I'm back from a brand that sells parts for very small model aircraft through its own web shop. They need a position servo: it turns an arm to the angle the receiver asks for. They expect 200,000 a year.

**Performance**
- 2.5 g class, weighed without lead and plug.
- 0.078 N m at stall and 0.026 N m held for good, which is 0.25 kg on a 10 mm arm.
- 60 degrees in 0.07 s, and 180 degrees of driven travel.
- 4.8 V from the receiver, up to 5.8 V from a fresh pack. Command pulses are 1 to 2 ms at 50 Hz.

**Fit**
- Their airframes have an opening of 20.5 x 8.7 mm and two self-tapping screws, 1.6 to 1.8 mm, 24.2 mm apart.
- Room is 13 mm below the mounting face, 11.5 mm above it and 31 mm end to end. Servos stand side by side, so none may be wider than its opening.
- The arms they stock have 20 serrations, 3.7 mm over the crests and 3.3 mm at the roots, and a 1.4 mm screw.
- The lead is at least 100 mm long, with a three-pole plug of 1.25 mm pitch.

**Use and returns**
- Flying is in dry weather or indoors, so no sealing is asked for.
- Servos travel in padded envelopes and should survive a 1 m drop.
- Customers twist the arm by hand as soon as they open the packet. That must not run the angle sensing past its range.
- Jammed linkages bring back burnt servos. Ten seconds of jam should do no harm.
- The returns desk wants to spot stripped teeth without opening the case, and to open it without special tools.

**Maker**
The maker is a moulder of small plastic parts with hand assembly benches. Its ordinary tools scatter by 0.1 mm, and closer work needs tools corrected after the first shots. How thin it can mould depends on the plastic, so ask the mould shop early.

**Design reasoning**

### What the opening and the arm demand

The 8.7 mm opening sets the width. With labels and a closing band outside, the case can be about 8.3 mm wide, so no wheel can be much over 7 mm.

The arm sets the loads. Stall puts 78 / 10 = 7.8 N on a 10 mm arm. The lasting load is 0.25 x 9.81 x 10 = 24.5 N mm, inside the 26 asked for.

### A motor of one gram and a ratio of 249

A coreless motor 6 mm across, with a 9.3 mm can, weighs 1.11 g with its shaft. That is nearly half the allowance. With 0.4 ohm in bridge and lead it draws 4.8 / 7.5 = 0.64 A at stall and gives at least 0.45 N mm.

Five spur stages, 34/10, 38/10, 38/13, 27/10 and 22/9, make 249 to 1. At an assumed 70 % efficiency the output gets 0.45 x 249 x 0.7 = 78 N mm. The motor's free speed of 58,000 rpm becomes 233 rpm, or 1,400 degrees a second, against an average of 857 needed. The surplus goes on starting from rest.

Four equal stages would save a gear but need about 4 to 1 each. A 36-tooth output wheel within 7.1 mm has a module of 7.1 / 38 = 0.19, against 0.3 for 22 teeth. At the same face width, root stress rises about 1.6 times, which acetal can't bear. A coarser last stage would only move the trouble to the wheel before it.

### Five meshes on four axes

With an axle for every gear in a row, the first and last axes would stand 3.3 + 4.25 + 3 x 4.65 = 21.5 mm apart, longer than the opening. So the train folds back. Gears 2 and 4 share pin B, and gear 3 idles on the output's own axis. The four axes then span 12.2 mm, and the motor stands at one end of a 20 mm case. The angle sensor sits under the output, with the board below it beside the motor's tail.

Overlapping wheels stand 0.3, 0.25 and 0.2 mm apart. Each stack floats 0.1 mm.

### Teeth with little to spare at stall

At stall the output wheel takes 78 / 3.3 = 24 N on a tooth 2.25 mm wide. I estimate 62 MPa at its root, and acetal yields at 67. Gear 3's nylon wheel has as little to spare, 44 MPa against 45 to 50. Brass would be stronger, but the output wheel alone, about 60 mm³, would weigh 0.5 g instead of 0.09 g.

Gears 1 and 4 and the output gear are acetal, which keeps its strength in damp air. This shop fills a flat acetal disc only from 0.8 mm. Gear 2's wheel is 0.6 mm, gear 3's is 0.7 mm inside its dish and the motor pinion's flange is 0.5 mm, so these three are PA6.

### Pins and plain bearings

Ball bearings would add mass that this servo can't spare. Gears 1, 2 and 4 run with 0.03 mm of play on ground pins of 420 stainless steel, 0.8 and 1.0 mm across.

Pin B carries up to 26 N from the last mesh, 4.6 mm above its seat. Held only in the deck, it would bend 0.085 mm there. A closed boss in the gear cover holds its top, and the pin's own bend falls to about 0.005 mm; what the cover gives is added to that.

The output gear's 4.2 mm collar runs in the cover. The sensor's 1.2 mm brass shaft, pressed into the gear, runs in a boss on the deck and carries gear 3. Arm and tooth forces together put at most about 30 N on the collar, or 30 / (4.2 x 0.6) = 12 MPa.

### Thin walls the returns desk can see through

Tinted polycarbonate is the obvious case material, but this shop needs 1 mm of wall for it. In the width allowed that leaves 8.7 - 0.18 - 2 = 6.5 mm inside, and the widest wheels are 7.12 mm. A see-through grade of PA6 fills a 0.46 mm wall and should show the gears through the cover. It takes up moisture, so it is sized as conditioned in room air.

The case splits into gear cover, middle case and bottom cover. Each cover has four pegs. The round one at the output end locates it. The other three are diamonds, relieved toward the round one, so uneven shrinkage doesn't bind them.

Screws would close the case too, but four M1 steel screws 14 mm long weigh 4 x 0.785 x 14 x 0.00785 = 0.35 g. One turn of clear PET tape weighs 0.016 g and a knife opens it. If a drop gives 500 times gravity, 2.9 g of servo pulls 14 N on 2 x 6 x 0.04 = 0.48 mm² of tape, or 30 MPa. The film, good for 100 MPa and more, bears that; the adhesive needs a test.

### Moulds that earn their accuracy

At 200,000 a year every case part and gear gets a steel mould. The fits need 0.01 mm on bores and teeth and 0.02 mm on centres, so these are corrected gear-grade tools.

The compound gears and the output gear leave the mould finished. The compound gears' gates lie in dimples, so a scar can't rub. The motor pinion's hub is too thin to fill round a core pin, so it is moulded solid and bored. The labels are die-cut.

### Twisted arms and jammed linkages

A lug on the output gear meets stops in the cover 97 degrees each way from centre. The sensor's track covers 220 degrees, so a hand can't overrun it while the stops hold, and the motor is never driven that far. Lug and stops meet on a face 1 mm wide and 1 mm high, 3 mm from the axis. Stall torque would put 78 / 3 = 26 N on it, or 26 MPa. At half that height it would be 52 MPa, and the cover's nylon yields at 45 to 50.

The bought sensor is a 5 kilohm potentiometer. The board carries a controller, a 3.3 V regulator and an H-bridge rated at 11 V and 1.8 A. After 0.5 s of stall the controller cuts the drive to a third. It also reads the supply through two resistors and shortens the bridge's pulses above 4.8 V, to 4.8 / 5.8 = 83 % on a fresh pack, so the motor never gets more than 4.8 V on average.

Three wires run to the sensor and two to the motor, and none crosses a moving joint. The 120 mm lead leaves through a window in the bottom cover, and a drop of resin under the board spares its solder joints.

### Building and opening it

1. Press both pins into the middle case.
2. Fit the sensor from below with glue, then the motor with its pinion. Ribs in the motor's seat centre it and so set the first mesh.
3. Drop in gears 2, 1, 3 and 4; the overlaps put gear 2 first and gear 4 last.
4. Press on the output gear with an anvil under the sensor's shaft, then grease the train.
5. Fit the gear cover.
6. Solder the board's wires, press it onto its two pegs and add the resin.
7. Thread the lead, fit the bottom cover, then labels and band.
8. Crimp the plug. The final test stores neutral and both ends.

For service, cut the band. Covers, motor and board then pull out.

### Check against the brief

- **Mass, 2.5 g: missed.** The budget is 2.56 g with the plug, but my sum of the pieces is about 2.9 g, or 2.8 g without the plug. The torque needs this motor and the case is too thin already, so I ask the buyer: may it weigh 2.8 g, and a little more for the changes below?
- **Stall, 0.078 N m: missed as drawn.** The calculated torque meets it with almost no margin and is to be tested, but the case gives way and the teeth pass yield, in a jam too.
- **Lasting load, 0.026 N m: to be tested** for motor heat and creep of the teeth. Tooth stresses are a third of those at stall.
- **Speed: to be tested.** I estimate 0.065 s unloaded.
- **Travel: met**, 180 degrees driven.
- **Supply and pulses: to be tested** with the firmware. The bridge's rating covers 5.8 V, but a full stall there would load the teeth by a fifth more, past yield, so the controller holds the motor to 4.8 V.
- **Opening and width: met**, 20 x 8.48 mm over the band in 20.5 x 8.7 mm, and no wider above the mounting face. Screw pitch is 24.2 mm, with 2.1 mm holes.
- **Room: met as drawn for the bare servo**, 11.74 of 13 mm below the mounting face, 10.5 of 11.5 mm above it and 28.2 of 31 mm end to end. Whether arm and screw head keep within the last 1 mm must be measured on a stocked arm.
- **Arm, lead and plug: met**, with 20 serrations of 3.7 and 3.3 mm, a 1.15 mm hole for the 1.4 mm screw, 120 mm of lead for the 100 asked and three poles at 1.25 mm.
- **Hand twist: to be tested** with a hard twist. The stops lie within the sensor's range and bear 45 x 3 = 135 N mm, 1.7 times the stall torque, before the cover's nylon yields. A hard twist may put on more. The sensor then has 110 - 97 = 13 degrees in hand, or 0.7 mm of crushing at the stop. If a twist uses that up, lug and stops must grow.
- **1 m drop: to be tested.**
- **Ten-second jam: missed as drawn.** The 0.5 s of full stall before the cut already takes the teeth past yield. With the changes for stall made, it is to be tested, for motor heat too.
- **Seeing stripped teeth: to be tested** through the smoke tint and the grease.
- **Opening the case: met** for tools, with a knife. The pull on pegs and pins is to be tried by hand.
- **200,000 a year: not shown.** Mould cavities and bench hours are still to be worked out, and first shots must prove the 0.01 and 0.02 mm.

The thin case is the main trade-off. At stall it may let the last three meshes part by 0.07 to 0.13 mm, while tooth overlap lasts only to 0.08 to 0.1 mm. Root stress could then reach 74 MPa in the output wheel, 68 in gear 4's wheel and 57 in gear 3's nylon wheel, all above yield. The last two pinions, at 57 and 42 MPa before the case gives, must be recalculated too. Gear cover and deck must be stiffer between the axes and these wheels wider, by amounts still to be worked out; that adds mass and shares the last 11.5 - 10.5 = 1 mm of height with the arm's screw head, so whether all of it fits is still to be checked. A blow on the arm can strip teeth. With the motor held, the output has about 3 degrees of play, and without power only friction holds it. The wider wheels must be sized for such a blow, and I have yet to ask the buyer whether the play and the weak hold will do.

Open points, not yet in the model that follows:
- Case and wheels for stall: no release before this.
- Weight, play and hold without power: no release before the buyer agrees to them.

design.py (build123d, millimetres) builds the pieces and their assembly, and ends with product, the parts list, where each made piece names the folder of its shop programs. Its other words: bodies: what moves as one, the first standing still; joins: how the copies of a body hold; joints: a tree, each at 0 in the pose drawn; flexible: thin and springy; stops: copies that meet at the end of a range; couples: gears, screws, belts and cables; cables: drawn only; order: each copy with the way it comes from, and how far; show: about six seconds of the product at work; in_place: wound, tied or threaded where it sits; yearly: how many are made in a year; spec: the ratings, loads, sizes and flows of such a product; drives: what moves each axis; tools: tool points with their payload.

FILE: design.py
"""Sub-micro RC servo, 2.5 g class: coreless motor, five spur stages, potentiometer feedback."""

import math
from collections import namedtuple

from build123d import *


# Sizes are in the servo's own frame: X along the case toward the motor, Y across, Z from the base up the shaft.
LENGTH, WIDTH, CORNER = 20, 8.3, 0.8
WALL, EDGE, INNER_EDGE, DRAFT = 0.46, 0.5, 0.2, 0.6
LOWER_SEAM, DECK, ROOF, TURRET_TOP, TIP = 3.7, 11.7, 15.8, 19.1, 22.2
ROOF_FALLS_AT, ROOF_END = 0.5, 14.3
SLOPE = math.tan(math.radians(DRAFT))
ROOF_R = ((LENGTH / 2 - ROOF_FALLS_AT) ** 2 + (ROOF - ROOF_END) ** 2) / (2 * (ROOF - ROOF_END))

# Fits. Case and gears leave precision moulds finished: teeth, bores, seats and pegs within 0.01, centre distances and heights within 0.02
# Plain moulds hold only 0.1, so these are gear-grade tools, cut steel-safe and corrected from the first shots.
# The gears are drawn seated toward the deck, and each stack has FLOAT above it; what must not touch stands CLEAR.
LEAD_IN, FLOAT, CLEAR = 0.1, 0.1, 0.15
RUNNING, COLLAR_PLAY, PIN_PRESS, HUB_PRESS, GLUE_GAP = 0.03, 0.04, 0.02, 0.02, 0.15  # on the diameter
# Round pegs and the motor's seat have SEAT_PLAY, and grip with narrow ribs that are CRUSH tight on the diameter
SEAT_PLAY, CRUSH, RIB_D, RIBS = 0.04, 0.1, 0.3, 6

# The four axes, in a row
OUTPUT_X, OUTPUT_TO_B, B_TO_A, A_TO_MOTOR = -5.8, 4.65, 4.25, 3.3
PIN_B_X = OUTPUT_X + OUTPUT_TO_B
PIN_A_X = PIN_B_X + B_TO_A
MOTOR_X = PIN_A_X + A_TO_MOTOR
TRAVEL, OVERTRAVEL = 90, 7  # driven each way from centre, and what is left from there to the stop

# Corner pegs of both covers, and their holes in the middle case
PEG_HOLE, PEG_INSET, PEG_HOLE_DEPTH, PEG_LENGTH, POST_R = 0.9, 0.95, 2.0, 1.8, 0.85
PEG_PITCH = (LENGTH - 2 * PEG_INSET, WIDTH - 2 * PEG_INSET)
DIAMOND_WAIST = 0.6  # three pegs of each cover are relieved to this, which gives their holes 0.15 each way

# Gear cover
EAR_SPAN, EAR_WIDTH, EAR_SHOULDER, EAR_ROUND, EAR_THICK = 28.2, 8.0, 11.8, 1.5, 0.8
EAR_HOLE, EAR_PITCH = 2.1, 24.2  # for 1.6 to 1.8 mm self-tapping screws
EJECTOR_D, EJECTOR_AT, EJECTOR_DEPTH = 1.5, (11.0, -2.3), 0.05
TURRET_R, LOBE_R, TURRET_EDGE, TURRET_BLEND = 4.1, 2.3, 0.35, 0.4
TURRET_INSET, TURRET_CEILING, SLEEVE_D, SLEEVE_FOOT = 0.425, 18.7, 4.8, 18.4
BOSS_D, BOSS_HIGH, BOSS_EDGE = 1.8, 0.7, 0.4
STOP_ARC, LUG_ARC, LUG_R = 30, 30, 3.5  # the motor never drives the lug against a stop; only a hand at the arm does

# Middle case
MOTOR_HOLE, DIMPLE_D, DIMPLE_DEPTH, DIMPLE_AT = 3.7, 0.8, 0.15, (1.7, 3.1)
MOTOR_SEAT_LONG, POT_SEAT_LONG, SEAT_WALL, SEAT_WEB = 4.0, 2.0, 0.6, 2.2
PAD_A_D, PAD_B_D, PIN_BOSS_D, SHAFT_BOSS_D = 1.3, 1.8, 1.9, 2.1  # pin A's pad stays clear of gear 2's teeth
WELL_D, WELL_DEPTH = 4.8, 0.4  # in the deck, under gear 2

# Bottom cover and board
WINDOW_WIDE, WINDOW_IN, WINDOW_HIGH, WINDOW_CORNER = 2.3, 1.4, 1.4, 0.25
BOARD_L, BOARD_W, BOARD_T, BOARD_CORNER = 10, 7.1, 0.8, 0.3
BOARD_X, BOARD_Z = -2.9, 2.4
LEDGE_WIDE, FINGER, REST_D = 0.65, 0.7, 1.0
BOARD_PEG, BOARD_PEG_AT, BOARD_RIB = 0.8, (4.1, 2.6), 1.1
WIRE_HOLE, HOLE_PITCH, HOLE_COLUMN, PLUS_HOLE_AT, WIPER_HOLE_X = 0.5, 1.25, 4.0, (3.2, -1.7), -2.85
PEG_HOLES = [(BOARD_PEG_AT[0], k * BOARD_PEG_AT[1]) for k in (-1, 1)]
LEAD_HOLES = [(-HOLE_COLUMN, k * HOLE_PITCH) for k in (-1, 0, 1)]
POT_HOLES = [PLUS_HOLE_AT, (WIPER_HOLE_X, 2 * HOLE_PITCH), (-HOLE_COLUMN, 2 * HOLE_PITCH)]
MOTOR_HOLES = [(HOLE_COLUMN, k * HOLE_PITCH) for k in (-0.5, 0.5)]
RELIEF_L, RELIEF_W, RELIEF_T = 1.7, 3.9, 1.0

# Motor: coreless, 6 x 10. Its winding is that of a stock 3.7 V motor (0.76 N mm an ampere); the controller keeps its heat in bounds at 4.8 V.
# The bridge and the lead add 0.4 ohm, so it stalls at 0.64 A; MOTOR_STALL is the least that it then gives, in N mm.
VOLTS, MOTOR_OHMS, MOTOR_STALL = 4.8, 7.1, 0.45
MOTOR_D, CAN_LONG, CAN_EDGE, MOTOR_FACE = 6, 9.3, 0.4, 10.9
NOSE_D, NOSE_HIGH, MOTOR_SHAFT, SHAFT_TOP = 2.2, 0.7, 0.7, 14.1
KNURL_D, KNURL_RIDGE, KNURL_FOOT, KNURL_LONG, KNURL_TEETH = 0.74, 0.2, 12.0, 1.5, 10
CAP_D, CAP_HIGH, TAIL_D, TAIL_HIGH = 5.6, 0.1, 2.0, 0.6
MOTOR_TAG_AT, MOTOR_TAG = (-1.2, 1.7), (0.5, 0.5, 0.65)

# Potentiometer
POT_D, POT_HIGH, POT_FACE = 6, 2.8, DECK - WALL - WELL_DEPTH
POT_KEY_WIDE, POT_KEY_REACH, POT_TAG, POT_TAG_X = 1.6, 3.4, (0.2, 0.6, 1.2), 2.2
POT_SHAFT, POT_FLAT, POT_FLAT_FOOT, POT_SHAFT_TOP = 1.2, 0.4, 16.7, 17.9

# Pins
PIN_A_D, PIN_A_FOOT, PIN_A_LONG = 0.8, 11.05, 4.8
PIN_B_D, PIN_B_FOOT, PIN_B_LONG = 1.0, 9.7, 9.5

# Gearing: greased involute teeth with profile shift and fully rounded roots, 249 : 1 in all.
# Contact ratios are 1.47, 1.44, 1.39, 1.33 and 1.28. The bearings' play parts a pair of axes by 0.03 to 0.05; the ratios stay over 1 until it is 0.08 to 0.1.
# The gears are acetal, which keeps its strength in damp air; the motor pinion and gears 2 and 3 are too thin for it in this shop and are nylon
Teeth = namedtuple("Teeth", "module count shift angle tip root")
BACKLASH, TIP_PLAY = 0.025, 0.05


def involute(angle):
    return math.tan(angle) - angle


def mesh(module, pinion, wheel, distance, angle, shift, pinion_d, wheel_d):
    """A shifted pinion, and the wheel that runs with it at that centre distance; pinion_d and wheel_d are measured over the tips."""
    alpha = math.radians(angle)
    working = math.acos(module * (pinion + wheel) / 2 * math.cos(alpha) / distance)
    shifts = (pinion + wheel) * (involute(working) - involute(alpha)) / (2 * math.tan(alpha))
    return (Teeth(module, pinion, shift, angle, pinion_d / 2, distance - wheel_d / 2 - TIP_PLAY),
            Teeth(module, wheel, shifts - shift, angle, wheel_d / 2, distance - pinion_d / 2 - TIP_PLAY))


MOTOR_PINION, WHEEL_1 = mesh(0.15, 10, 34, A_TO_MOTOR, 20, 0.45, 1.92, 5.3)
PINION_1, WHEEL_2 = mesh(0.18, 10, 38, B_TO_A, 22.5, 0.3, 2.24, 6.98)
PINION_2, WHEEL_3 = mesh(0.18, 13, 38, OUTPUT_TO_B, 20, 0.6, 2.9, 7.12)
PINION_3, WHEEL_4 = mesh(0.25, 10, 27, OUTPUT_TO_B, 22.5, 0.35, 3.16, 7.12)
PINION_4, WHEEL_5 = mesh(0.3, 9, 22, OUTPUT_TO_B, 25, 0.25, 3.42, 7.05)

# Heights of the gears' faces; the wheels lie on the levels LOW, MIDDLE and HIGH.
# Wheels that overlap stand 0.3, 0.25 and 0.2 apart, of which FLOAT takes 0.1 and their tilt 0.1, 0.08 and 0.05.
LOW, MIDDLE, HIGH = 11.8, 12.7, 13.75
WHEEL_1_TOP, WHEEL_2_TOP, WHEEL_3_TOP, WHEEL_4_TOP = 13.5, 12.4, 13.5, 15.05
WHEEL_5_FOOT, WHEEL_5_TOP = 15.25, 17.5
PINION_3_TOP = WHEEL_5_FOOT - FLOAT
FLANGE_D, FLANGE_T, MOTOR_PINION_TOP = 3.2, 0.5, 14.0
WEB_HOLE, WEB_HOLE_AT, DISH_D, DISH_DEPTH, GATE_DIMPLE = 0.8, 2.2, 5.4, 0.1, 0.7
GATE_AT = 1.8  # from gear 2's axis, over the deck's well
# The gates of gears 1, 3 and 4 lie clear of their thrust faces, and sunk, so that no scar meets the wheel that passes it
GATE_1_AT, GATE_3_AT, GATE_4_AT, GATE_SUNK = 1.45, 1.6, 2.2, 0.2

# Output gear
COLLAR_D, COLLAR_TOP = 4.2, 19.25
SPLINE_D, SPLINE_ROOT, SPLINE_TEETH, SPLINE_LAND, SPLINE_CHAMFER = 3.7, 3.3, 20, 3, 0.16  # the land in degrees
SCREW_HOLE, SCREW_DEPTH = 1.15, 3.6  # for the arm's 1.4 mm self-tapping screw
HUB_D, RECESS_D, RECESS_DEPTH = 2.6, 4.4, 1.2

# Labels and band
LABEL_L, LABEL_H, LABEL_T, LABEL_CORNER, LABEL_Z = 13.8, 8.0, 0.05, 0.4, 7.6
BAND_FROM, BAND_WIDE, BAND_T, BAND_TENT, ADHESIVE = 1.2, 6, 0.04, 3.8, 0.02

# Wires, and the plug: Molex PicoBlade 51021, 1.25 mm pitch, 3 poles
LEAD_D, LEAD_PITCH, WIRE_D, WIRE_BEND = 0.7, 0.72, 0.45, 1.4
PLUG_L, PLUG_W, PLUG_T, PLUG_PITCH = 4.0, 5.5, 2.8, 1.25

# Ratings at the output: 0.8 kg cm at stall, a third of it for good (N m); 60 degrees in 0.07 s
PEAK_TORQUE, RATED_TORQUE, SPEED, ARM = 0.078, 0.026, 857, 10

UP = (Align.CENTER, Align.CENTER, Align.MIN)
DOWN = (Align.CENTER, Align.CENTER, Align.MAX)


def level(z):
    return Plane.XY.offset(z)


def polar(radius, degrees):
    return radius * math.cos(math.radians(degrees)), radius * math.sin(math.radians(degrees))


def top_edges(builder):
    return builder.edges().group_by(Axis.Z)[-1]


def bottom_edges(builder):
    return builder.edges().group_by(Axis.Z)[0]


def drafted_pin(d, long, lead_in=0, mouth=0):
    """A peg or core pin along +Z, d at its root, with a chamfered end or a flared mouth."""
    r, r_end = d / 2, d / 2 - long * SLOPE
    root = [(r + mouth, 0), (r, mouth)] if mouth else [(r, 0)]
    end = [(r_end, long - lead_in), (r_end - lead_in, long)] if lead_in else [(r_end, long)]
    with BuildPart(mode=Mode.PRIVATE) as pin:
        with BuildSketch(Plane.XZ):
            Polygon((0, 0), *root, *end, (0, long), align=None)
        revolve(axis=Axis.Z)
    return pin.part


def bore(d, long, both_ends=True):
    """A straight bore along +Z with its lead-in."""
    r, ease = d / 2, LEAD_IN / 2
    far = [(r, long - ease), (r + ease, long)] if both_ends else [(r, long)]
    with BuildPart(mode=Mode.PRIVATE) as hole:
        with BuildSketch(Plane.XZ):
            Polygon((0, 0), (r + ease, 0), (r, ease), *far, (0, long), align=None)
        revolve(axis=Axis.Z)
    return hole.part


def ribbed_peg(hole=PEG_HOLE, long=PEG_LENGTH):
    """A peg along +Z: a little slim for its hole, with crush ribs and a pointed end."""
    with BuildPart(mode=Mode.PRIVATE) as peg:
        add(drafted_pin(hole - SEAT_PLAY, long))
        with PolarLocations((hole + CRUSH - RIB_D) / 2, RIBS):
            add(drafted_pin(RIB_D, long))
        add(drafted_pin(hole + 2 * CRUSH, long, 2.5 * LEAD_IN), mode=Mode.INTERSECT)
    return peg.part


def diamond_peg():
    """A peg along +Z that is relieved along X; its two crests grip the hole along Y, as crush ribs do."""
    waist, crest = DIAMOND_WAIST / 2, RIB_D / 2
    flank = math.asin((DIAMOND_WAIST - RIB_D) / (PEG_HOLE + CRUSH - RIB_D))
    x, y = waist / math.cos(flank), waist / math.sin(flank)
    with BuildPart(mode=Mode.PRIVATE) as peg:
        with BuildSketch() as diamond:
            Polygon((x, 0), (0, y), (-x, 0), (0, -y), align=None)
            fillet([v for v in diamond.vertices() if abs(v.Y) > y / 2], crest)
            fillet([v for v in diamond.vertices() if abs(v.X) > waist], waist)
        extrude(amount=PEG_LENGTH)
        draft(peg.faces().sort_by(Axis.Z)[1:-1], Plane.XY, DRAFT)
        add(drafted_pin(PEG_HOLE + 2 * CRUSH, PEG_LENGTH, 2.5 * LEAD_IN), mode=Mode.INTERSECT)
    return peg.part


def cover_pegs():
    """A cover's four pegs, along +Z. The round one, at the output end, locates it; the diamonds are relieved toward that one, so unequal shrinkage doesn't bind them."""
    first, *others = (corner.position for corner in GridLocations(*PEG_PITCH, 2, 2).local_locations)
    with BuildPart(mode=Mode.PRIVATE) as pegs:
        add(Pos(first) * ribbed_peg())
        with Locations(*[Plane(corner, x_dir=corner - first, z_dir=(0, 0, 1)) for corner in others]):
            add(diamond_peg())
    return pegs.part


def motor_pocket():
    """The room for the can, from the lower seam to the motor's face. It is a snug pilot at that face, and ribs with a ramp centre and grip the can."""
    long, mouth = MOTOR_FACE - LOWER_SEAM, DECK - WALL - MOTOR_SEAT_LONG - LOWER_SEAM
    r = (MOTOR_D + SEAT_PLAY) / 2
    with BuildPart(mode=Mode.PRIVATE) as pocket:
        Cone(r + long * SLOPE, r, long, align=UP)
        fillet(top_edges(pocket), CAN_EDGE)
        with Locations((0, 0, long)), PolarLocations((MOTOR_D - CRUSH + RIB_D) / 2, RIBS, 180 / RIBS):
            add(Rot(180, 0, 0) * drafted_pin(RIB_D, long - mouth - FLOAT, LEAD_IN), mode=Mode.SUBTRACT)
    return pocket.part


def sector(r0, r1, middle, arc):
    with BuildSketch(mode=Mode.PRIVATE) as face:
        with BuildLine():
            inner = CenterArc((0, 0), r0, middle - arc / 2, arc)
            outer = CenterArc((0, 0), r1, middle - arc / 2, arc)
            Line(inner @ 0, outer @ 0)
            Line(inner @ 1, outer @ 1)
        make_face()
    return face.sketch


# ---------------------------------------------------------------- case


def case_block(high, inset=0):
    """The case's outline drawn up from a seam at z = 0, with draft."""
    with BuildPart(mode=Mode.PRIVATE) as block:
        with BuildSketch():
            RectangleRounded(LENGTH - 2 * inset, WIDTH - 2 * inset, CORNER - inset)
        extrude(amount=high, taper=DRAFT)
    return block.part


def case_room(high):
    """The room inside the walls, from a seam at z = 0, less the four corner posts."""
    with BuildPart(mode=Mode.PRIVATE) as room:
        with BuildSketch():
            Rectangle(LENGTH - 2 * WALL, WIDTH - 2 * WALL)
        extrude(amount=high, taper=DRAFT)
        with GridLocations(*PEG_PITCH, 2, 2):
            Cone(POST_R, POST_R + high * SLOPE, high, align=UP, mode=Mode.SUBTRACT)
        fillet([e for e in room.edges() if e.bounding_box().size.Z > high / 2], INNER_EDGE + 0.05)
    return room.part


def roof_height(x, inset=0):
    return ROOF - ROOF_R + math.sqrt((ROOF_R - inset) ** 2 - max(x - ROOF_FALLS_AT, 0) ** 2)


def under_roof(block, inset=0, edge=0):
    """What lies under the arched roof, of a block that stands on the deck."""
    far = LENGTH / 2 + 1
    with BuildPart(mode=Mode.PRIVATE) as body:
        add(Pos(0, 0, DECK) * block)
        with BuildSketch(Plane.XZ):
            with BuildLine():
                Polyline((ROOF_FALLS_AT, ROOF - inset), (-far, ROOF - inset), (-far, DECK - 1), (far, DECK - 1), (far, roof_height(far, inset)))
                TangentArc((ROOF_FALLS_AT, ROOF - inset), (far, roof_height(far, inset)), tangent=(1, 0))
            make_face()
        extrude(amount=WIDTH, both=True, mode=Mode.INTERSECT)
        if edge:
            fillet([e for e in body.edges() if e.bounding_box().min.Z > DECK + 1 and abs((e @ 0.5).X - ROOF_FALLS_AT) > 0.01], edge)
    return body.part


def turret(inset, foot, top, edge):
    """The round turret over the output gear, blended into the lobe over pin B."""
    with BuildPart(mode=Mode.PRIVATE) as body:
        with BuildSketch(level(foot)) as plan:
            with Locations((OUTPUT_X, 0)):
                Circle(TURRET_R - inset)
            with Locations((PIN_B_X, 0)):
                Circle(LOBE_R - inset)
            fillet([v for v in plan.vertices() if abs(v.Y) > 1], TURRET_BLEND + inset)
        extrude(amount=top - foot, taper=DRAFT)
        if edge:
            fillet(top_edges(body), edge)
    return body.part


def ear_outline():
    with BuildSketch(mode=Mode.PRIVATE) as outline:
        with BuildLine():
            for side in (1, -1):
                end = ThreePointArc((side * EAR_SHOULDER, -side * EAR_WIDTH / 2), (side * EAR_SPAN / 2, 0), (side * EAR_SHOULDER, side * EAR_WIDTH / 2))
                Line(end @ 1, (-side * EAR_SHOULDER, side * EAR_WIDTH / 2))
        make_face()
        fillet(outline.vertices(), EAR_ROUND)
    return outline.sketch


def make_gear_cover():
    with BuildPart() as cover:
        add(under_roof(case_block(TURRET_TOP - DECK), 0, EDGE))
        add(turret(0, ROOF - 2 * EDGE, TURRET_TOP, TURRET_EDGE))
        with BuildPart(mode=Mode.ADD) as ears:
            with BuildSketch(level(DECK)):
                add(ear_outline())
            extrude(amount=EAR_THICK, taper=2 * DRAFT)
            fillet(top_edges(ears), INNER_EDGE)
            with GridLocations(EAR_PITCH, 0, 2, 1):
                add(Pos(0, 0, DECK) * bore(EAR_HOLE, EAR_THICK), mode=Mode.SUBTRACT)
            with Locations((*EJECTOR_AT, DECK), (-EJECTOR_AT[0], -EJECTOR_AT[1], DECK)):
                Cylinder(EJECTOR_D / 2, EJECTOR_DEPTH, align=UP, mode=Mode.SUBTRACT)
        # closed bosses over the pins
        for x, foot in ((PIN_A_X, roof_height(PIN_A_X)), (PIN_B_X, TURRET_TOP)):
            with BuildPart(mode=Mode.ADD) as boss:
                add(Pos(x, 0, foot - 0.2) * drafted_pin(BOSS_D, BOSS_HIGH + 0.2))
                fillet(top_edges(boss), BOSS_EDGE)
        # the room for the gears
        add(under_roof(case_room(TURRET_TOP - DECK), WALL, INNER_EDGE), mode=Mode.SUBTRACT)
        add(turret(TURRET_INSET, DECK, TURRET_CEILING, LEAD_IN), mode=Mode.SUBTRACT)
        # a thrust boss over gear 4, and half a one over gear 1, where gear 4's wheel leaves room
        thrust = WHEEL_5_TOP + FLOAT
        add(Pos(PIN_B_X, 0, TURRET_CEILING) * Rot(180, 0, 0) * drafted_pin(BOSS_D, TURRET_CEILING - thrust))
        with BuildSketch(level(roof_height(PIN_A_X, WALL / 2))):
            add(Pos(PIN_A_X, 0) * sector(PIN_A_D / 2 + CLEAR, PIN_A_D / 2 + CLEAR + WALL, 0, 180))
        extrude(amount=WHEEL_1_TOP + FLOAT - roof_height(PIN_A_X, WALL / 2), taper=DRAFT)
        # two stops for the output's lug; their undersides keep the output gear in
        with BuildSketch(level(thrust)):
            for side in (1, -1):
                add(Pos(OUTPUT_X, 0) * sector(COLLAR_D / 4, TURRET_R - WALL / 2, side * (180 - TRAVEL - OVERTRAVEL - LUG_ARC / 2 - STOP_ARC / 2), STOP_ARC))
        extrude(amount=TURRET_CEILING - thrust)
        # plain bearing for the output's collar; a sleeve under the ceiling lengthens it
        add(Pos(OUTPUT_X, 0, TURRET_CEILING) * Rot(180, 0, 0) * drafted_pin(SLEEVE_D, TURRET_CEILING - SLEEVE_FOOT))
        add(Pos(OUTPUT_X, 0, SLEEVE_FOOT) * bore(COLLAR_D + COLLAR_PLAY, TURRET_TOP - SLEEVE_FOOT), mode=Mode.SUBTRACT)
        add(Pos(OUTPUT_X, 0, thrust) * bore(COLLAR_D + COLLAR_PLAY + LEAD_IN, SLEEVE_FOOT - thrust, both_ends=False), mode=Mode.SUBTRACT)
        # seats for the pins
        for x, d, mouth, top in ((PIN_A_X, PIN_A_D, roof_height(PIN_A_X, WALL) - LEAD_IN / 2, PIN_A_FOOT + PIN_A_LONG), (PIN_B_X, PIN_B_D, thrust, PIN_B_FOOT + PIN_B_LONG)):
            add(Pos(x, 0, mouth) * bore(d - PIN_PRESS, top + CLEAR - mouth, both_ends=False), mode=Mode.SUBTRACT)
        add(Pos(0, 0, DECK) * Rot(180, 0, 0) * cover_pegs())
    return cover.part


def make_middle_case():
    ceiling = DECK - WALL
    with BuildPart() as case:
        add(Pos(0, 0, LOWER_SEAM) * case_block(DECK - LOWER_SEAM))
        with BuildPart(mode=Mode.SUBTRACT) as room:
            add(Pos(0, 0, LOWER_SEAM) * case_room(ceiling - LOWER_SEAM))
            fillet(top_edges(room), INNER_EDGE)
        # seats for motor and potentiometer hang from the deck and run into the walls
        for x, d, long, end in ((MOTOR_X, MOTOR_D, MOTOR_SEAT_LONG, 1), (OUTPUT_X, POT_D, POT_SEAT_LONG, -1)):
            with BuildPart(mode=Mode.ADD):
                add(Pos(x, 0, ceiling) * Rot(180, 0, 0) * drafted_pin(d + 2 * SEAT_WALL, long))
                with BuildSketch(level(ceiling)):
                    with Locations((x + end * (LENGTH / 4 - SEAT_WEB), 0)):
                        Rectangle(LENGTH / 2, WIDTH)
                extrude(amount=-long, taper=DRAFT)
                add(Pos(0, 0, LOWER_SEAM) * case_block(DECK - LOWER_SEAM, WALL / 2), mode=Mode.INTERSECT)
        # bosses under the deck close the pins' seats
        for x, foot in ((PIN_A_X, PIN_A_FOOT), (PIN_B_X, PIN_B_FOOT)):
            add(Pos(x, 0, ceiling) * Rot(180, 0, 0) * drafted_pin(PIN_BOSS_D, ceiling - foot + WALL))
        add(Pos(MOTOR_X, 0, LOWER_SEAM) * motor_pocket(), mode=Mode.SUBTRACT)
        add(Pos(MOTOR_X, 0, MOTOR_FACE) * bore(MOTOR_HOLE, DECK - MOTOR_FACE), mode=Mode.SUBTRACT)
        add(Pos(OUTPUT_X, 0, ceiling - POT_SEAT_LONG) * bore(POT_D + GLUE_GAP, POT_SEAT_LONG, both_ends=False), mode=Mode.SUBTRACT)
        with Locations((OUTPUT_X + POT_D / 2, 0, ceiling)):
            Box(2 * SEAT_WALL + LEAD_IN / 2, POT_KEY_WIDE + GLUE_GAP, POT_SEAT_LONG, align=DOWN, mode=Mode.SUBTRACT)
        # the deck steps down to a well, in which the scar of gear 2's gate runs free; the potentiometer seats on its underside and on a boss round the shaft
        for x, d in ((PIN_B_X, WELL_D + 2 * WALL), (OUTPUT_X, SHAFT_BOSS_D)):
            add(Pos(x, 0, ceiling) * Rot(180, 0, 0) * drafted_pin(d, WELL_DEPTH))
        add(Pos(PIN_B_X, 0, DECK) * Rot(180, 0, 0) * drafted_pin(WELL_D, WELL_DEPTH, LEAD_IN), mode=Mode.SUBTRACT)
        # a boss on the deck carries gear 3; it is the lower bearing of the potentiometer's shaft, and so centres the potentiometer
        add(Pos(OUTPUT_X, 0, DECK) * drafted_pin(SHAFT_BOSS_D, MIDDLE - DECK, LEAD_IN))
        add(Pos(OUTPUT_X, 0, POT_FACE) * bore(POT_SHAFT + RUNNING, MIDDLE - POT_FACE), mode=Mode.SUBTRACT)
        # thrust pads on the deck, and the pins' seats
        for x, d, pad, foot, floor in ((PIN_A_X, PIN_A_D, PAD_A_D, PIN_A_FOOT, DECK), (PIN_B_X, PIN_B_D, PAD_B_D, PIN_B_FOOT, DECK - WELL_DEPTH)):
            add(Pos(x, 0, floor) * drafted_pin(pad, LOW - floor))
            add(Pos(x, 0, LOW) * Rot(180, 0, 0) * bore(d - PIN_PRESS, LOW - foot, both_ends=False), mode=Mode.SUBTRACT)
        with Locations((DIMPLE_AT[0], 0, DECK)), GridLocations(0, 2 * DIMPLE_AT[1], 1, 2):
            Cylinder(DIMPLE_D / 2, DIMPLE_DEPTH, align=DOWN, mode=Mode.SUBTRACT)
        # four ribs on the walls end in fingers that the board stops on, clear of the bottom cover
        seat, wall = BOARD_Z + BOARD_T, WIDTH / 2 - WALL
        for x, wide, tip in ((-BOARD_PEG_AT[0], FINGER, wall - LEDGE_WIDE), (BOARD_PEG_AT[0], BOARD_RIB, BOARD_PEG_AT[1] - BOARD_RIB / 2)):
            for top, foot, back in ((ceiling, LOWER_SEAM, wall + WALL / 2), (LOWER_SEAM, seat, wall - CLEAR)):
                lost = (ceiling - top) * SLOPE
                with BuildSketch(level(top)):
                    with Locations((BOARD_X + x, 0)), GridLocations(0, back + tip + lost, 1, 2):
                        Rectangle(wide - 2 * lost, back - tip - lost)
                extrude(amount=foot - top, taper=DRAFT)
        # two of them carry pegs that locate and hold the board
        with Locations(*[(BOARD_X + x, y, seat) for x, y in PEG_HOLES]):
            add(Rot(180, 0, 0) * ribbed_peg(BOARD_PEG, BOARD_T))
        with GridLocations(*PEG_PITCH, 2, 2):
            add(Pos(0, 0, LOWER_SEAM) * drafted_pin(PEG_HOLE, PEG_HOLE_DEPTH, mouth=LEAD_IN / 2), mode=Mode.SUBTRACT)
            add(Pos(0, 0, DECK) * Rot(180, 0, 0) * drafted_pin(PEG_HOLE, PEG_HOLE_DEPTH, mouth=LEAD_IN / 2), mode=Mode.SUBTRACT)
    return case.part


def make_bottom_cover():
    with BuildPart() as cover:
        add(Pos(0, 0, LOWER_SEAM) * Rot(180, 0, 0) * case_block(LOWER_SEAM))
        fillet(bottom_edges(cover), EDGE)
        with BuildPart(mode=Mode.SUBTRACT) as room:
            add(Pos(0, 0, LOWER_SEAM) * Rot(180, 0, 0) * case_room(LOWER_SEAM - WALL))
            fillet(bottom_edges(room), INNER_EDGE)
        # four ledges keep the board on its pegs, and a rest keeps the motor in its seat
        with BuildSketch(level(WALL / 2)):
            with Locations((BOARD_X, 0)), GridLocations(2 * BOARD_PEG_AT[0], WIDTH - 2 * WALL - LEDGE_WIDE + INNER_EDGE, 2, 2):
                Rectangle(FINGER, LEDGE_WIDE + INNER_EDGE)
        extrude(amount=BOARD_Z - FLOAT - WALL / 2, taper=DRAFT)
        add(Pos(MOTOR_X, 0, WALL) * drafted_pin(REST_D, MOTOR_FACE - CAN_LONG - CAP_HIGH - TAIL_HIGH - CLEAR - WALL, LEAD_IN))
        # window for the lead, through floor and end wall
        with BuildSketch():
            with Locations((-LENGTH / 2, 0)):
                RectangleRounded(2 * WINDOW_IN, WINDOW_WIDE, WINDOW_CORNER)
        extrude(amount=WINDOW_HIGH, taper=DRAFT, mode=Mode.SUBTRACT)
        add(Pos(0, 0, LOWER_SEAM) * cover_pegs())
    return cover.part


def make_label():
    with BuildPart() as label:
        with BuildSketch():
            RectangleRounded(LABEL_L, LABEL_H, LABEL_CORNER)
        extrude(amount=LABEL_T)
    return label.part


def band_section(x, out):
    """The band's way round the case at x: under the base, over both labels, and across the roof, where the boss lifts it."""
    foot_y = WIDTH / 2 + LABEL_T + out
    top_y = foot_y - (DECK - LOWER_SEAM) * SLOPE / 2
    top, r = roof_height(x) + ADHESIVE + out, EDGE + out
    tent = min(1, 1.1 * math.cos(math.pi / 2 * min(abs(x - PIN_A_X) / BAND_TENT, 1)) ** 2)
    crown = top + ADHESIVE + (BOSS_HIGH + 3 * ADHESIVE) * tent
    with BuildSketch(Plane.YZ.offset(x), mode=Mode.PRIVATE) as section:
        with BuildLine():
            for side in (1, -1):
                Line((side * foot_y, EDGE), (side * top_y, top - r))
                RadiusArc((side * (foot_y - r), -out), (side * foot_y, EDGE), -side * r)
                RadiusArc((side * top_y, top - r), (side * (top_y - r), top), -side * r)
            Line((r - foot_y, -out), (foot_y - r, -out))
            ThreePointArc((r - top_y, top), (0, crown), (top_y - r, top))
        make_face()
    return section.sketch


def make_band():
    """One turn of tape, drawn as a closed loop without the lap of its ends."""
    stations = [BAND_FROM + BAND_WIDE * k / 8 for k in range(9)]
    with BuildPart() as band:
        loft([band_section(x, BAND_T) for x in stations])
        loft([band_section(x, 0) for x in stations], mode=Mode.SUBTRACT)
    return band.part


# ---------------------------------------------------------------- gears


def toothed(teeth, tooth_at=None, gap_at=None):
    """A spur gear's outline, with a tooth or a gap in the direction given."""
    m, z, shift, angle, tip, root = teeth
    pitch, alpha = 360 / z, math.radians(angle)
    base = m * z / 2 * math.cos(alpha)

    def half_tooth(r):
        return math.degrees((math.pi / 2 + 2 * shift * math.tan(alpha) - BACKLASH / m / 2) / z + involute(alpha) - involute(math.acos(base / r)))

    def under(r):
        """How low an arc dips that is tangent to both flanks of a gap at the radius r."""
        gap = math.radians(pitch / 2 - half_tooth(r))
        return r * (math.cos(gap) - math.sin(gap) * math.tan(math.pi / 4 - (gap + math.acos(base / r)) / 2))

    start = min((base + (tip - base) * k / 500 for k in range(500)), key=lambda r: abs(under(r) - root))
    flank = [(r, half_tooth(r)) for r in (start + (tip - start) * (k / 4) ** 1.5 for k in range(5))]
    first = tooth_at if gap_at is None else gap_at + pitch / 2
    with BuildSketch(mode=Mode.PRIVATE) as outline:
        with BuildLine():
            for a in (first + k * pitch for k in range(z)):
                Spline([polar(r, a - half) for r, half in flank])
                ThreePointArc(polar(tip, a - flank[-1][1]), polar(tip, a), polar(tip, a + flank[-1][1]))
                Spline([polar(r, a + half) for r, half in flank[::-1]])
                ThreePointArc(polar(start, a + flank[0][1]), polar(root, a + pitch / 2), polar(start, a + pitch - flank[0][1]))
        make_face()
    return outline.sketch


def make_motor_pinion(bored=True):
    with BuildPart() as pinion:
        Cylinder(FLANGE_D / 2, FLANGE_T, align=UP)
        with BuildSketch(level(FLANGE_T)):
            add(toothed(MOTOR_PINION, tooth_at=180))
        extrude(amount=MOTOR_PINION_TOP - LOW - FLANGE_T)
        if bored:  # its hub is thinner than this shop can fill round a core pin, so it alone is drilled and reamed
            add(bore(MOTOR_SHAFT - HUB_PRESS, MOTOR_PINION_TOP - LOW, both_ends=False), mode=Mode.SUBTRACT)
    return pinion.part


def make_gear_1():
    with BuildPart() as gear:
        with BuildSketch():
            add(toothed(PINION_1, tooth_at=180))
        extrude(amount=MIDDLE - LOW)
        with BuildSketch(level(MIDDLE - LOW)):
            add(toothed(WHEEL_1, gap_at=0))
        extrude(amount=WHEEL_1_TOP - MIDDLE)
        add(bore(PIN_A_D + RUNNING, WHEEL_1_TOP - LOW, both_ends=False), mode=Mode.SUBTRACT)
        add(Pos(0, -GATE_1_AT, WHEEL_1_TOP - LOW) * Rot(180, 0, 0) * drafted_pin(GATE_DIMPLE, GATE_SUNK), mode=Mode.SUBTRACT)
    return gear.part


def compound_gear(wheel, pinion, thick, high, axle, dished):
    """A wheel with its pinion on top; the thicker wheels are dished round it."""
    with BuildPart(mode=Mode.PRIVATE) as gear:
        with BuildSketch():
            add(wheel)
        extrude(amount=thick)
        if dished:
            with Locations((0, 0, thick)):
                Cone(DISH_D / 2 - DISH_DEPTH, DISH_D / 2, DISH_DEPTH, align=DOWN, mode=Mode.SUBTRACT)
        with BuildSketch(level(thick - dished * DISH_DEPTH)):
            add(pinion)
        extrude(amount=high - thick + dished * DISH_DEPTH)
        add(bore(axle + RUNNING, high, both_ends=False), mode=Mode.SUBTRACT)
    return gear.part


def make_gear_2():
    with BuildPart() as gear:
        add(compound_gear(toothed(WHEEL_2, gap_at=0), toothed(PINION_2, tooth_at=180), WHEEL_2_TOP - LOW, HIGH - LOW, PIN_B_D, False))
        with Locations((0, WEB_HOLE_AT)):
            Hole(WEB_HOLE / 2)
        # the gate lies in a dimple, 0.6 over the floor of the deck's well
        add(Pos(0, -GATE_AT, 0) * drafted_pin(GATE_DIMPLE, DISH_DEPTH), mode=Mode.SUBTRACT)
    return gear.part


def make_gear_3():
    with BuildPart() as gear:
        add(compound_gear(toothed(WHEEL_3, gap_at=0), toothed(PINION_3, tooth_at=0), WHEEL_3_TOP - MIDDLE, PINION_3_TOP - MIDDLE, POT_SHAFT, True))
        add(Pos(0, -GATE_3_AT, 0) * drafted_pin(GATE_DIMPLE, GATE_SUNK), mode=Mode.SUBTRACT)
    return gear.part


def make_gear_4():
    with BuildPart() as gear:
        add(compound_gear(toothed(WHEEL_4, gap_at=180), toothed(PINION_4, tooth_at=180), WHEEL_4_TOP - HIGH, WHEEL_5_TOP - HIGH, PIN_B_D, True))
        add(Pos(0, -GATE_4_AT, 0) * drafted_pin(GATE_DIMPLE, GATE_SUNK), mode=Mode.SUBTRACT)
        # a round tool mark in the dish
        add(Pos(0, WEB_HOLE_AT, WHEEL_4_TOP - HIGH - DISH_DEPTH) * Rot(180, 0, 0) * drafted_pin(GATE_DIMPLE, DISH_DEPTH), mode=Mode.SUBTRACT)
    return gear.part


def d_bore():
    """The output gear's seat on the potentiometer's shaft: round where the shaft is bent most, then a flat with a ramp. The shaft's end stops on its floor."""
    flat, foot, top = POT_FLAT - HUB_PRESS / 2, POT_FLAT_FOOT + FLOAT, POT_SHAFT_TOP
    with BuildPart(mode=Mode.PRIVATE) as seat:
        add(Pos(0, 0, WHEEL_5_FOOT) * bore(POT_SHAFT - HUB_PRESS, top - WHEEL_5_FOOT, both_ends=False))
        with BuildSketch(Plane.XZ):
            Polygon((flat + LEAD_IN, foot), (POT_SHAFT, foot), (POT_SHAFT, top), (flat, top), (flat, foot + LEAD_IN), align=None)
        extrude(amount=POT_SHAFT, both=True, mode=Mode.SUBTRACT)
    return seat.part


def make_output_gear():
    """Its origin lies on the axis, at the height of the servo's base."""
    with BuildPart() as gear:
        with BuildSketch(level(WHEEL_5_FOOT)):
            add(toothed(WHEEL_5, gap_at=0))
        extrude(amount=WHEEL_5_TOP - WHEEL_5_FOOT)
        # cored from below, round a hub
        add(Pos(0, 0, WHEEL_5_FOOT) * drafted_pin(RECESS_D, RECESS_DEPTH, LEAD_IN), mode=Mode.SUBTRACT)
        add(Pos(0, 0, WHEEL_5_FOOT + RECESS_DEPTH) * Rot(180, 0, 0) * drafted_pin(HUB_D, RECESS_DEPTH, LEAD_IN / 2))
        # stop lug, stepped to pass under the turret's sleeve
        for inner, over in ((COLLAR_D / 4, SLEEVE_FOOT), (SLEEVE_D / 2 + FLOAT, TURRET_CEILING)):
            with BuildSketch(level(WHEEL_5_TOP)):
                add(sector(inner, LUG_R, 180, LUG_ARC))
            extrude(amount=over - FLOAT - WHEEL_5_TOP)
        # the collar that runs in the turret
        with Locations((0, 0, WHEEL_5_TOP)):
            Cylinder(COLLAR_D / 2, COLLAR_TOP - WHEEL_5_TOP, align=UP)
        chamfer(top_edges(gear), LEAD_IN)
        # spline for the arm: V serrations with a narrow land at crest and root
        with BuildSketch(level(COLLAR_TOP)):
            Polygon(*[polar((SPLINE_ROOT if k % 2 else SPLINE_D) / 2, k * 180 / SPLINE_TEETH + side * SPLINE_LAND / 2) for k in range(2 * SPLINE_TEETH) for side in (-1, 1)], align=None)
        extrude(amount=TIP - COLLAR_TOP)
        with BuildSketch(Plane.XZ):
            Polygon((SPLINE_D / 2 - SPLINE_CHAMFER, TIP), (SPLINE_D / 2 + SPLINE_CHAMFER, TIP), (SPLINE_D / 2 + SPLINE_CHAMFER, TIP - 2 * SPLINE_CHAMFER), align=None)
        revolve(axis=Axis.Z, mode=Mode.SUBTRACT)
        add(Pos(0, 0, TIP) * Rot(180, 0, 0) * drafted_pin(SCREW_HOLE, SCREW_DEPTH, mouth=LEAD_IN / 2), mode=Mode.SUBTRACT)
        add(d_bore(), mode=Mode.SUBTRACT)
    return gear.part


def pin(d, long):
    with BuildPart() as rod:
        Cylinder(d / 2, long, align=UP)
        chamfer(rod.edges().filter_by(GeomType.CIRCLE), LEAD_IN)
    return rod.part


def make_pin_a():
    return pin(PIN_A_D, PIN_A_LONG)


def make_pin_b():
    return pin(PIN_B_D, PIN_B_LONG)


# ---------------------------------------------------------------- electrics


def make_board():
    with BuildPart() as board:
        with BuildSketch():
            RectangleRounded(BOARD_L, BOARD_W, BOARD_CORNER)
            with Locations(*LEAD_HOLES, *POT_HOLES, *MOTOR_HOLES):
                Circle(WIRE_HOLE / 2, mode=Mode.SUBTRACT)
            with Locations(*PEG_HOLES):
                Circle(BOARD_PEG / 2, mode=Mode.SUBTRACT)
        extrude(amount=BOARD_T)
    return board.part


def lead_ends(k):
    """Where core k of the lead leaves the board, and where it passes the window."""
    x, y = LEAD_HOLES[k + 1]
    return Vector(BOARD_X + x, y, BOARD_Z), Vector(WINDOW_IN / 2 - LENGTH / 2, k * LEAD_PITCH, WINDOW_HIGH / 2)


def make_lead_relief():
    """A drop of adhesive under the board grips the lead's insulation, so that pulling and bending spare the solder joints."""
    with BuildPart() as drop:
        with BuildSketch(level(BOARD_Z)):
            with Locations((BOARD_X - HOLE_COLUMN - LEAD_IN, 0)):
                RectangleRounded(RELIEF_L, RELIEF_W, RELIEF_T * 0.7)
        extrude(amount=-RELIEF_T)
        fillet(bottom_edges(drop), RELIEF_T / 2)
        for hole, window in map(lead_ends, (-1, 0, 1)):
            with Locations(Plane(hole, z_dir=window - hole)):
                Cylinder(LEAD_D / 2, 4 * RELIEF_L, mode=Mode.SUBTRACT)
    return drop.part


def make_motor_can():
    """Its front face lies on z = 0; the brush cap and two solder tags are at the rear."""
    with BuildPart() as can:
        Cylinder(MOTOR_D / 2, CAN_LONG, align=DOWN)
        fillet(top_edges(can), CAN_EDGE)
        Cylinder(NOSE_D / 2, NOSE_HIGH, align=UP)
        fillet(top_edges(can), 0.15)
        with Locations((0, 0, -CAN_LONG)):
            Cylinder(CAP_D / 2, CAP_HIGH, align=DOWN)
            Cylinder(TAIL_D / 2, CAP_HIGH + TAIL_HIGH, align=DOWN)
        with Locations((MOTOR_TAG_AT[0], 0, -CAN_LONG)), GridLocations(0, 2 * MOTOR_TAG_AT[1], 1, 2):
            Box(*MOTOR_TAG, align=DOWN)
        with Locations((0, 0, NOSE_HIGH)):
            Cylinder((MOTOR_SHAFT + RUNNING) / 2, NOSE_HIGH + CAN_LONG - 0.5, align=DOWN, mode=Mode.SUBTRACT)
    return can.part


def make_motor_shaft():
    with BuildPart() as shaft:
        with Locations((0, 0, 0.55 - CAN_LONG)):
            Cylinder(MOTOR_SHAFT / 2, SHAFT_TOP - MOTOR_FACE + CAN_LONG - 0.55, align=UP)
        chamfer(top_edges(shaft), LEAD_IN)
        # straight knurl under the pinion
        with Locations((0, 0, KNURL_FOOT - MOTOR_FACE)), PolarLocations((KNURL_D - KNURL_RIDGE) / 2, KNURL_TEETH):
            Cylinder(KNURL_RIDGE / 2, KNURL_LONG, align=UP)
    return shaft.part


def make_pot_body():
    """Its front face lies on z = 0; a key keeps the body from turning."""
    with BuildPart() as body:
        Cylinder(POT_D / 2, POT_HIGH, align=DOWN)
        chamfer(top_edges(body), 2 * LEAD_IN)
        Box(POT_KEY_REACH, POT_KEY_WIDE, POT_HIGH, align=(Align.MIN, Align.CENTER, Align.MAX))
        with Locations((POT_TAG_X, 0, -POT_HIGH)), GridLocations(0, HOLE_PITCH, 1, 3):
            Box(*POT_TAG, align=DOWN)
        Hole((POT_SHAFT + RUNNING) / 2)
    return body.part


def make_pot_shaft():
    """Its rear end lies open in the body's back, where an anvil bears it while the output gear is pressed on."""
    foot = -POT_HIGH
    with BuildPart() as shaft:
        with Locations((0, 0, foot)):
            Cylinder(POT_SHAFT / 2, POT_SHAFT_TOP - POT_FACE - foot, align=UP)
        chamfer(top_edges(shaft), LEAD_IN)
        with Locations((POT_FLAT, 0, POT_FLAT_FOOT - POT_FACE)):
            Box(POT_SHAFT, POT_SHAFT, TIP - POT_FLAT_FOOT, align=(Align.MIN, Align.CENTER, Align.MIN), mode=Mode.SUBTRACT)
    return shaft.part


def make_plug():
    """The wires enter at x = 0, and two ribs key it in its socket; housing and crimp contacts are one solid."""
    along = (Align.MIN, Align.CENTER, Align.CENTER)
    with BuildPart() as plug:
        Box(PLUG_L, PLUG_T - 0.4, PLUG_W - 1, align=along)
        chamfer(plug.edges().group_by(Axis.X)[-1], 0.2)
        Box(0.8, PLUG_T, PLUG_W - 1, align=along)
        with Locations(*[(0, PLUG_T / 2 - 0.3, side * (PLUG_W / 2 - 0.35)) for side in (1, -1)]):
            Box(PLUG_L - 0.4, 0.6, 0.7, align=along)
        for k in (-1, 0, 1):
            with Locations((PLUG_L - 2.5, 0.4, k * PLUG_PITCH)):
                Box(2.5, 0.7, 0.5, align=along, mode=Mode.SUBTRACT)
            with Locations((1.2, 0.3 - PLUG_T / 2, k * PLUG_PITCH)):
                Box(1.6, 0.5, 0.7, align=along, mode=Mode.SUBTRACT)
    return plug.part


# ---------------------------------------------------------------- assembly

AXIS_HEIGHT = WIDTH / 2 + LABEL_T + BAND_T
LYING = Location((0, 0, AXIS_HEIGHT), (90, 0, 0))
LABEL_Y = WIDTH / 2 - (LABEL_Z - LOWER_SEAM) * SLOPE
COIL_ENDS, COIL_NEAR, COIL_FAR, COIL_HALF_TURNS = 5.5, 0.5, 7.9, 5
PLUG_AT = (-1.5, 3.1, PLUG_W / 2)


def at(x, y, z):
    """A point of the servo's frame, in the product's."""
    return [x, -z, y + AXIS_HEIGHT]


def way(x, y, z):
    return [x, -z, y]

if __name__ == "__main__":
    label = make_label()
    assembly = Compound(children=[
        LYING * make_middle_case(),  # Middle case-1
        LYING * make_gear_cover(),  # Gear cover-1
        LYING * make_bottom_cover(),  # Bottom cover-1
        LYING * Location((0, LABEL_Y, LABEL_Z), (DRAFT - 90, 0, 0)) * label,  # Label-1
        LYING * Location((0, -LABEL_Y, LABEL_Z), (90 - DRAFT, 0, 0)) * label,  # Label-2
        LYING * make_band(),  # Band-1
        LYING * Location((PIN_A_X, 0, PIN_A_FOOT)) * make_pin_a(),  # Pin A-1
        LYING * Location((PIN_B_X, 0, PIN_B_FOOT)) * make_pin_b(),  # Pin B-1
        LYING * Location((MOTOR_X, 0, MOTOR_FACE)) * make_motor_can(),  # Motor can-1
        LYING * Location((MOTOR_X, 0, MOTOR_FACE)) * make_motor_shaft(),  # Motor shaft-1
        LYING * Location((MOTOR_X, 0, LOW)) * make_motor_pinion(),  # Motor pinion-1
        LYING * Location((PIN_A_X, 0, LOW)) * make_gear_1(),  # First gear-1
        LYING * Location((PIN_B_X, 0, LOW)) * make_gear_2(),  # Second gear-1
        LYING * Location((OUTPUT_X, 0, MIDDLE)) * make_gear_3(),  # Third gear-1
        LYING * Location((PIN_B_X, 0, HIGH)) * make_gear_4(),  # Fourth gear-1
        LYING * Location((OUTPUT_X, 0, 0)) * make_output_gear(),  # Output gear-1
        LYING * Location((OUTPUT_X, 0, POT_FACE)) * make_pot_body(),  # Potentiometer body-1
        LYING * Location((OUTPUT_X, 0, POT_FACE)) * make_pot_shaft(),  # Potentiometer shaft-1
        LYING * Location((BOARD_X, 0, BOARD_Z)) * make_board(),  # Control board-1
        LYING * make_lead_relief(),  # Lead relief-1
        Location(PLUG_AT, (0, 0, 180)) * make_plug(),  # Plug-1
    ])

SHAFT, BASE = way(0, 0, 1), way(0, 0, -1)
SMOKE, NATURAL = "#303a48 translucent plastic", "#e9e8e2 plastic"
MOTOR = "coreless motor 6 x 10, knurled shaft 0.7, 4.8 V, 7.1 ohm, 58000 rpm, 0.49 mN m at stall"
POT = "servo potentiometer 6 mm, 5k linear, 220 deg, 1.2 mm D shaft"


def hinge(name, x, z):
    return {"name": name, "type": "hinge", "on": "case", "moves": name, "at": at(x, 0, z), "axis": SHAFT}


def stage(follows, drive, pinion, wheel, between):
    return {"follows": follows, "drive": drive, "ratio": -wheel.count / pinion.count, "between": between}


def cable(d, colour, *points):
    return {"d": d, "finish": f"{colour} plastic", "through": [["case", list(place), list(heading)] for place, heading in points]}


def lead_wire(k, colour):
    """One core of the 120 mm lead: from its hole in the board, out through the window, round the coil and into the plug."""
    hole, window = lead_ends(k)
    lying = LEAD_PITCH * (k + 1.5)
    points = [
        (at(*hole), way(*(window - hole).normalized())),
        (at(*window), way(-0.8, 0, -0.6)),
        ((-LENGTH / 2 - 0.5, 1.8, AXIS_HEIGHT + k * LEAD_PITCH - 0.4), (0, 1, -0.3)),
        ((-COIL_ENDS, COIL_FAR, lying), (1, 0, 0)),
    ]
    lane = COIL_FAR
    for turn in range(COIL_HALF_TURNS):
        side = -1 if turn % 2 else 1
        after = COIL_NEAR + turn // 2 * LEAD_PITCH if side > 0 else COIL_FAR - (turn + 1) // 2 * LEAD_PITCH
        points += [
            ((side * COIL_ENDS, lane, lying), (side, 0, 0)),
            ((side * (COIL_ENDS + abs(lane - after) / 2), (lane + after) / 2, lying), (0, -side, 0)),
            ((side * COIL_ENDS, after, lying), (-side, 0, 0)),
        ]
        lane = after
    return cable(LEAD_D, colour, *points, ((*PLUG_AT[:2], PLUG_AT[2] + k * PLUG_PITCH), (-1, 0, 0)))


def pot_wire(k, colour):
    """It leaves its tag away from its hole and doubles back, so that the board can be lifted out for soldering."""
    x, y = POT_HOLES[k + 1]
    side = 1 if x > 0 else -1
    start, high, low = OUTPUT_X + POT_TAG_X - side * POT_TAG[0] / 2, POT_FACE - POT_HIGH - POT_TAG[2] + 0.3 + CLEAR, BOARD_Z + BOARD_T + WIRE_BEND + CLEAR
    lane = y if k else 0
    return cable(
        WIRE_D, colour,
        (at(start, k * HOLE_PITCH, high), way(-side, 0, 0)),
        (at(start - side * WIRE_BEND, (k * HOLE_PITCH + lane) / 2, (high + low) / 2), way(0, lane - k * HOLE_PITCH, low - high)),
        (at(start, lane, low), way(side, 0, 0)),
        (at(BOARD_X + x - side * WIRE_BEND, (lane + y) / 2, low), way(side, (y - lane) / 3, 0)),
        (at(BOARD_X + x, y, BOARD_Z + BOARD_T), BASE),
    )


def motor_wire(side, colour):
    x, y = MOTOR_HOLES[side > 0]
    dip = BOARD_Z - WALL - WIRE_D * 0.6
    tag = at(MOTOR_X + MOTOR_TAG_AT[0] - MOTOR_TAG[0] / 2, side * MOTOR_TAG_AT[1], MOTOR_FACE - CAN_LONG - MOTOR_TAG[2] + 0.15)
    return cable(WIRE_D, colour, (at(BOARD_X + x, y, BOARD_Z), BASE), (at(BOARD_X + x + dip, y, BOARD_Z - dip), way(1, side * 0.2, 0)), (tag, way(1, side * 0.5, 0.2)))


product = {
    "name": "Sub-micro RC servo, 2.5 g",
    "yearly": 200000,
    "pieces": {
        "Gear cover": {"folder": "gear_cover", "material": "PA6", "finish": SMOKE},
        "Middle case": {"folder": "middle_case", "material": "PA6", "finish": SMOKE},
        "Bottom cover": {"folder": "bottom_cover", "material": "PA6", "finish": SMOKE},
        "Label": {"folder": "label", "material": "PET", "finish": "black plastic"},
        "Band": {"bought": "clear PET adhesive tape 6 x 0.04", "material": "PET", "finish": "#8a919a clear plastic", "grams": 0.016, "flexible": True},
        "Pin A": {"folder": "pin_a", "material": "stainless steel 420", "finish": "steel"},
        "Pin B": {"folder": "pin_b", "material": "stainless steel 420", "finish": "steel"},
        # a stock motor weighs 1.25 g at 10.4 mm of length; this one's 9.4 mm body is taken in proportion
        "Motor can": {"bought": MOTOR, "material": "steel, nickel plated", "finish": "nickel", "grams": 1.07},
        "Motor shaft": {"bought": MOTOR, "material": "stainless steel", "finish": "steel", "grams": 0.04},
        "Motor pinion": {"folder": "motor_pinion", "material": "PA6", "finish": NATURAL},
        "First gear": {"folder": "gear_1", "material": "acetal (POM)", "finish": NATURAL},
        "Second gear": {"folder": "gear_2", "material": "PA6", "finish": NATURAL},
        "Third gear": {"folder": "gear_3", "material": "PA6", "finish": NATURAL},
        "Fourth gear": {"folder": "gear_4", "material": "acetal (POM)", "finish": NATURAL},
        "Output gear": {"folder": "output_gear", "material": "acetal (POM)", "finish": "#e6e3d8 plastic"},
        "Potentiometer body": {"bought": POT, "material": "PBT", "finish": "black plastic", "grams": 0.1},
        "Potentiometer shaft": {"bought": POT, "material": "brass", "finish": "brass", "grams": 0.085},
        "Control board": {"folder": "control_board", "material": "FR4", "finish": "green plastic"},
        "Lead relief": {"bought": "UV-curing adhesive resin, one drop", "material": "resin", "finish": "clear", "grams": 0.005},
        "Plug": {"bought": "plug 1.25 mm pitch, 3 poles, 1 A, keyed, with crimp contacts (Molex PicoBlade 51021-0300)", "material": "PA66", "finish": "white plastic", "grams": 0.06},
    },
    "bodies": {
        "case": ["Middle case-1"],
        "output": ["Output gear-1", "Potentiometer shaft-1"],
        "gear 4": ["Fourth gear-1"],
        "gear 3": ["Third gear-1"],
        "gear 2": ["Second gear-1"],
        "gear 1": ["First gear-1"],
        "rotor": ["Motor shaft-1", "Motor pinion-1"],
    },
    # The covers, the motor and the board are plugged in dry, and come out again once the band is cut.
    "joins": [
        ["Pin A-1", "Middle case-1", "press"],
        ["Pin B-1", "Middle case-1", "press"],
        ["Potentiometer body-1", "Middle case-1", "glue"],
        ["Motor can-1", "Middle case-1", "press"],
        ["Control board-1", "Middle case-1", "press"],
        ["Lead relief-1", "Control board-1", "glue"],
        ["Motor pinion-1", "Motor shaft-1", "press"],
        ["Output gear-1", "Potentiometer shaft-1", "press"],
        ["Gear cover-1", "Middle case-1", "press"],
        ["Gear cover-1", "Pin A-1", "press"],
        ["Gear cover-1", "Pin B-1", "press"],
        ["Bottom cover-1", "Middle case-1", "press"],
        ["Label-1", "Middle case-1", "glue"],
        ["Label-2", "Middle case-1", "glue"],
        ["Band-1", "Bottom cover-1", "glue"],
        ["Band-1", "Gear cover-1", "glue"],
    ],
    "joints": [
        {**hinge("output", OUTPUT_X, TURRET_CEILING), "range": [-TRAVEL, TRAVEL]},
        hinge("gear 4", PIN_B_X, WHEEL_4_TOP),
        hinge("gear 3", OUTPUT_X, WHEEL_3_TOP),
        hinge("gear 2", PIN_B_X, WHEEL_2_TOP),
        hinge("gear 1", PIN_A_X, MIDDLE),
        hinge("rotor", MOTOR_X, MOTOR_FACE),
    ],
    "stops": [{"joint": "output", "at": side * (TRAVEL + OVERTRAVEL), "between": ["Output gear-1", "Gear cover-1"]} for side in (-1, 1)],
    "couples": [
        stage("gear 4", "output", PINION_4, WHEEL_5, ["Fourth gear-1", "Output gear-1"]),
        stage("gear 3", "gear 4", PINION_3, WHEEL_4, ["Third gear-1", "Fourth gear-1"]),
        stage("gear 2", "gear 3", PINION_2, WHEEL_3, ["Second gear-1", "Third gear-1"]),
        stage("gear 1", "gear 2", PINION_1, WHEEL_2, ["First gear-1", "Second gear-1"]),
        stage("rotor", "gear 1", MOTOR_PINION, WHEEL_1, ["Motor pinion-1", "First gear-1"]),
    ],
    # 0.45 N mm at the motor, through 249 : 1 at 70 % (greased teeth and journals), gives 79 N mm at stall; unloaded it makes 60 degrees in about 0.065 s from rest.
    # Nominal root stress at stall, with the play taken up and one tooth alone where it is alone, from the output back (wheel / pinion):
    # 62 / 57 MPa, 54 / 42, 44 / 32, 33 / 27 and 15 / 11. Acetal yields at 67 and conditioned nylon at 45 to 50; the rated torque gives a third of these.
    "drives": [{"joint": "output", "by": ["Motor can-1", "Motor shaft-1"], "rated": RATED_TORQUE, "peak": PEAK_TORQUE, "speed": SPEED, "brake": False}],
    # The load hangs at the hole of a 10 mm arm, which comes loose in the packet
    "tools": [{"on": "Output gear-1", "at": at(OUTPUT_X - ARM, 0, TIP), "payload_kg": 0.25}],
    # Supply: 4.8 V from the receiver through the plug (1 A a contact) and the red and black cores (AWG 30); 0.64 A at stall. The regulator U3 makes 3.3 V of it (9 mA) for the controller.
    # Command: pulses of 1 to 2 ms at 50 Hz on the white core, to the controller U1. Without pulses the bridge gives no voltage; there is no stop input and no brake.
    # Motor: driven at 100 kHz by the H-bridge U2 (11 V, 1.8 A) through a red and a blue wire (AWG 32); U1 cuts a stall back to a third, and holds the motor to 4.8 V on a fresh pack.
    # Potentiometer: its track lies across the 3.3 V rail (0.7 mA), its wiper goes to U1; three wires (AWG 32). No wire crosses a joint.
    "cables": [
        lead_wire(-1, "white"), lead_wire(0, "red"), lead_wire(1, "black"),
        pot_wire(-1, "red"), pot_wire(0, "white"), pot_wire(1, "black"),
        motor_wire(1, "red"), motor_wire(-1, "blue"),
    ],
    "order": [
        {"put": ["Middle case-1"]},
        {"put": ["Pin A-1", "Pin B-1"], "from": SHAFT, "travel": 5},
        {"put": ["Potentiometer body-1", "Potentiometer shaft-1"], "from": BASE, "travel": 16},
        {"group": "motor", "steps": [{"put": ["Motor can-1", "Motor shaft-1"]}, {"put": ["Motor pinion-1"], "from": SHAFT, "travel": 4}]},
        {"put": ["@motor"], "from": BASE, "travel": 13},  # pushed home against the deck; the ribs of its seat set the first mesh
        {"put": ["Second gear-1"], "from": SHAFT, "travel": 9},
        {"put": ["First gear-1"], "from": SHAFT, "travel": 9},
        {"put": ["Third gear-1"], "from": SHAFT, "travel": 9},
        {"put": ["Fourth gear-1"], "from": SHAFT, "travel": 7},
        {"put": ["Output gear-1"], "from": SHAFT, "travel": 6},  # pressed to the floor of its bore, with an anvil under the shaft; then teeth, pins and collar are greased
        {"put": ["Gear cover-1"], "from": SHAFT, "travel": 13},
        {"put": ["Control board-1"], "from": BASE, "travel": 5},  # its eight wires are soldered first; then it is pressed onto its two pegs
        {"put": ["Lead relief-1"], "in_place": "poured"},
        {"put": ["Bottom cover-1"], "from": BASE, "travel": 7},  # the lead is threaded through its window before the plug is crimped on
        {"put": ["Label-1"], "from": way(0, 1, 0), "travel": 4},
        {"put": ["Label-2"], "from": way(0, -1, 0), "travel": 4},
        {"put": ["Band-1"], "in_place": "wound"},
        {"put": ["Plug-1"], "from": [0, 0, 1], "travel": 10},  # the final test then stores neutral and both ends in the controller
    ],
    "show": [{"move": {"output": 85}, "seconds": 1.2}, {"move": {"output": -85}, "seconds": 2.2}, {"move": {"output": 45}, "seconds": 1.6}, {"move": {"output": 0}, "seconds": 1}],
    "spec": {
        "grams": 2.56,
        "size": [EAR_SPAN, None, WIDTH],
        "volts": VOLTS,
        "loads": [{"joint": "output", "newton_metres": PEAK_TORQUE}],
        "work": [{"drive": "rotor", "by": "motor", "out": "output", "travel": 2 * TRAVEL, "newtons": 1000 * PEAK_TORQUE, "rated": MOTOR_STALL}],
    },
}
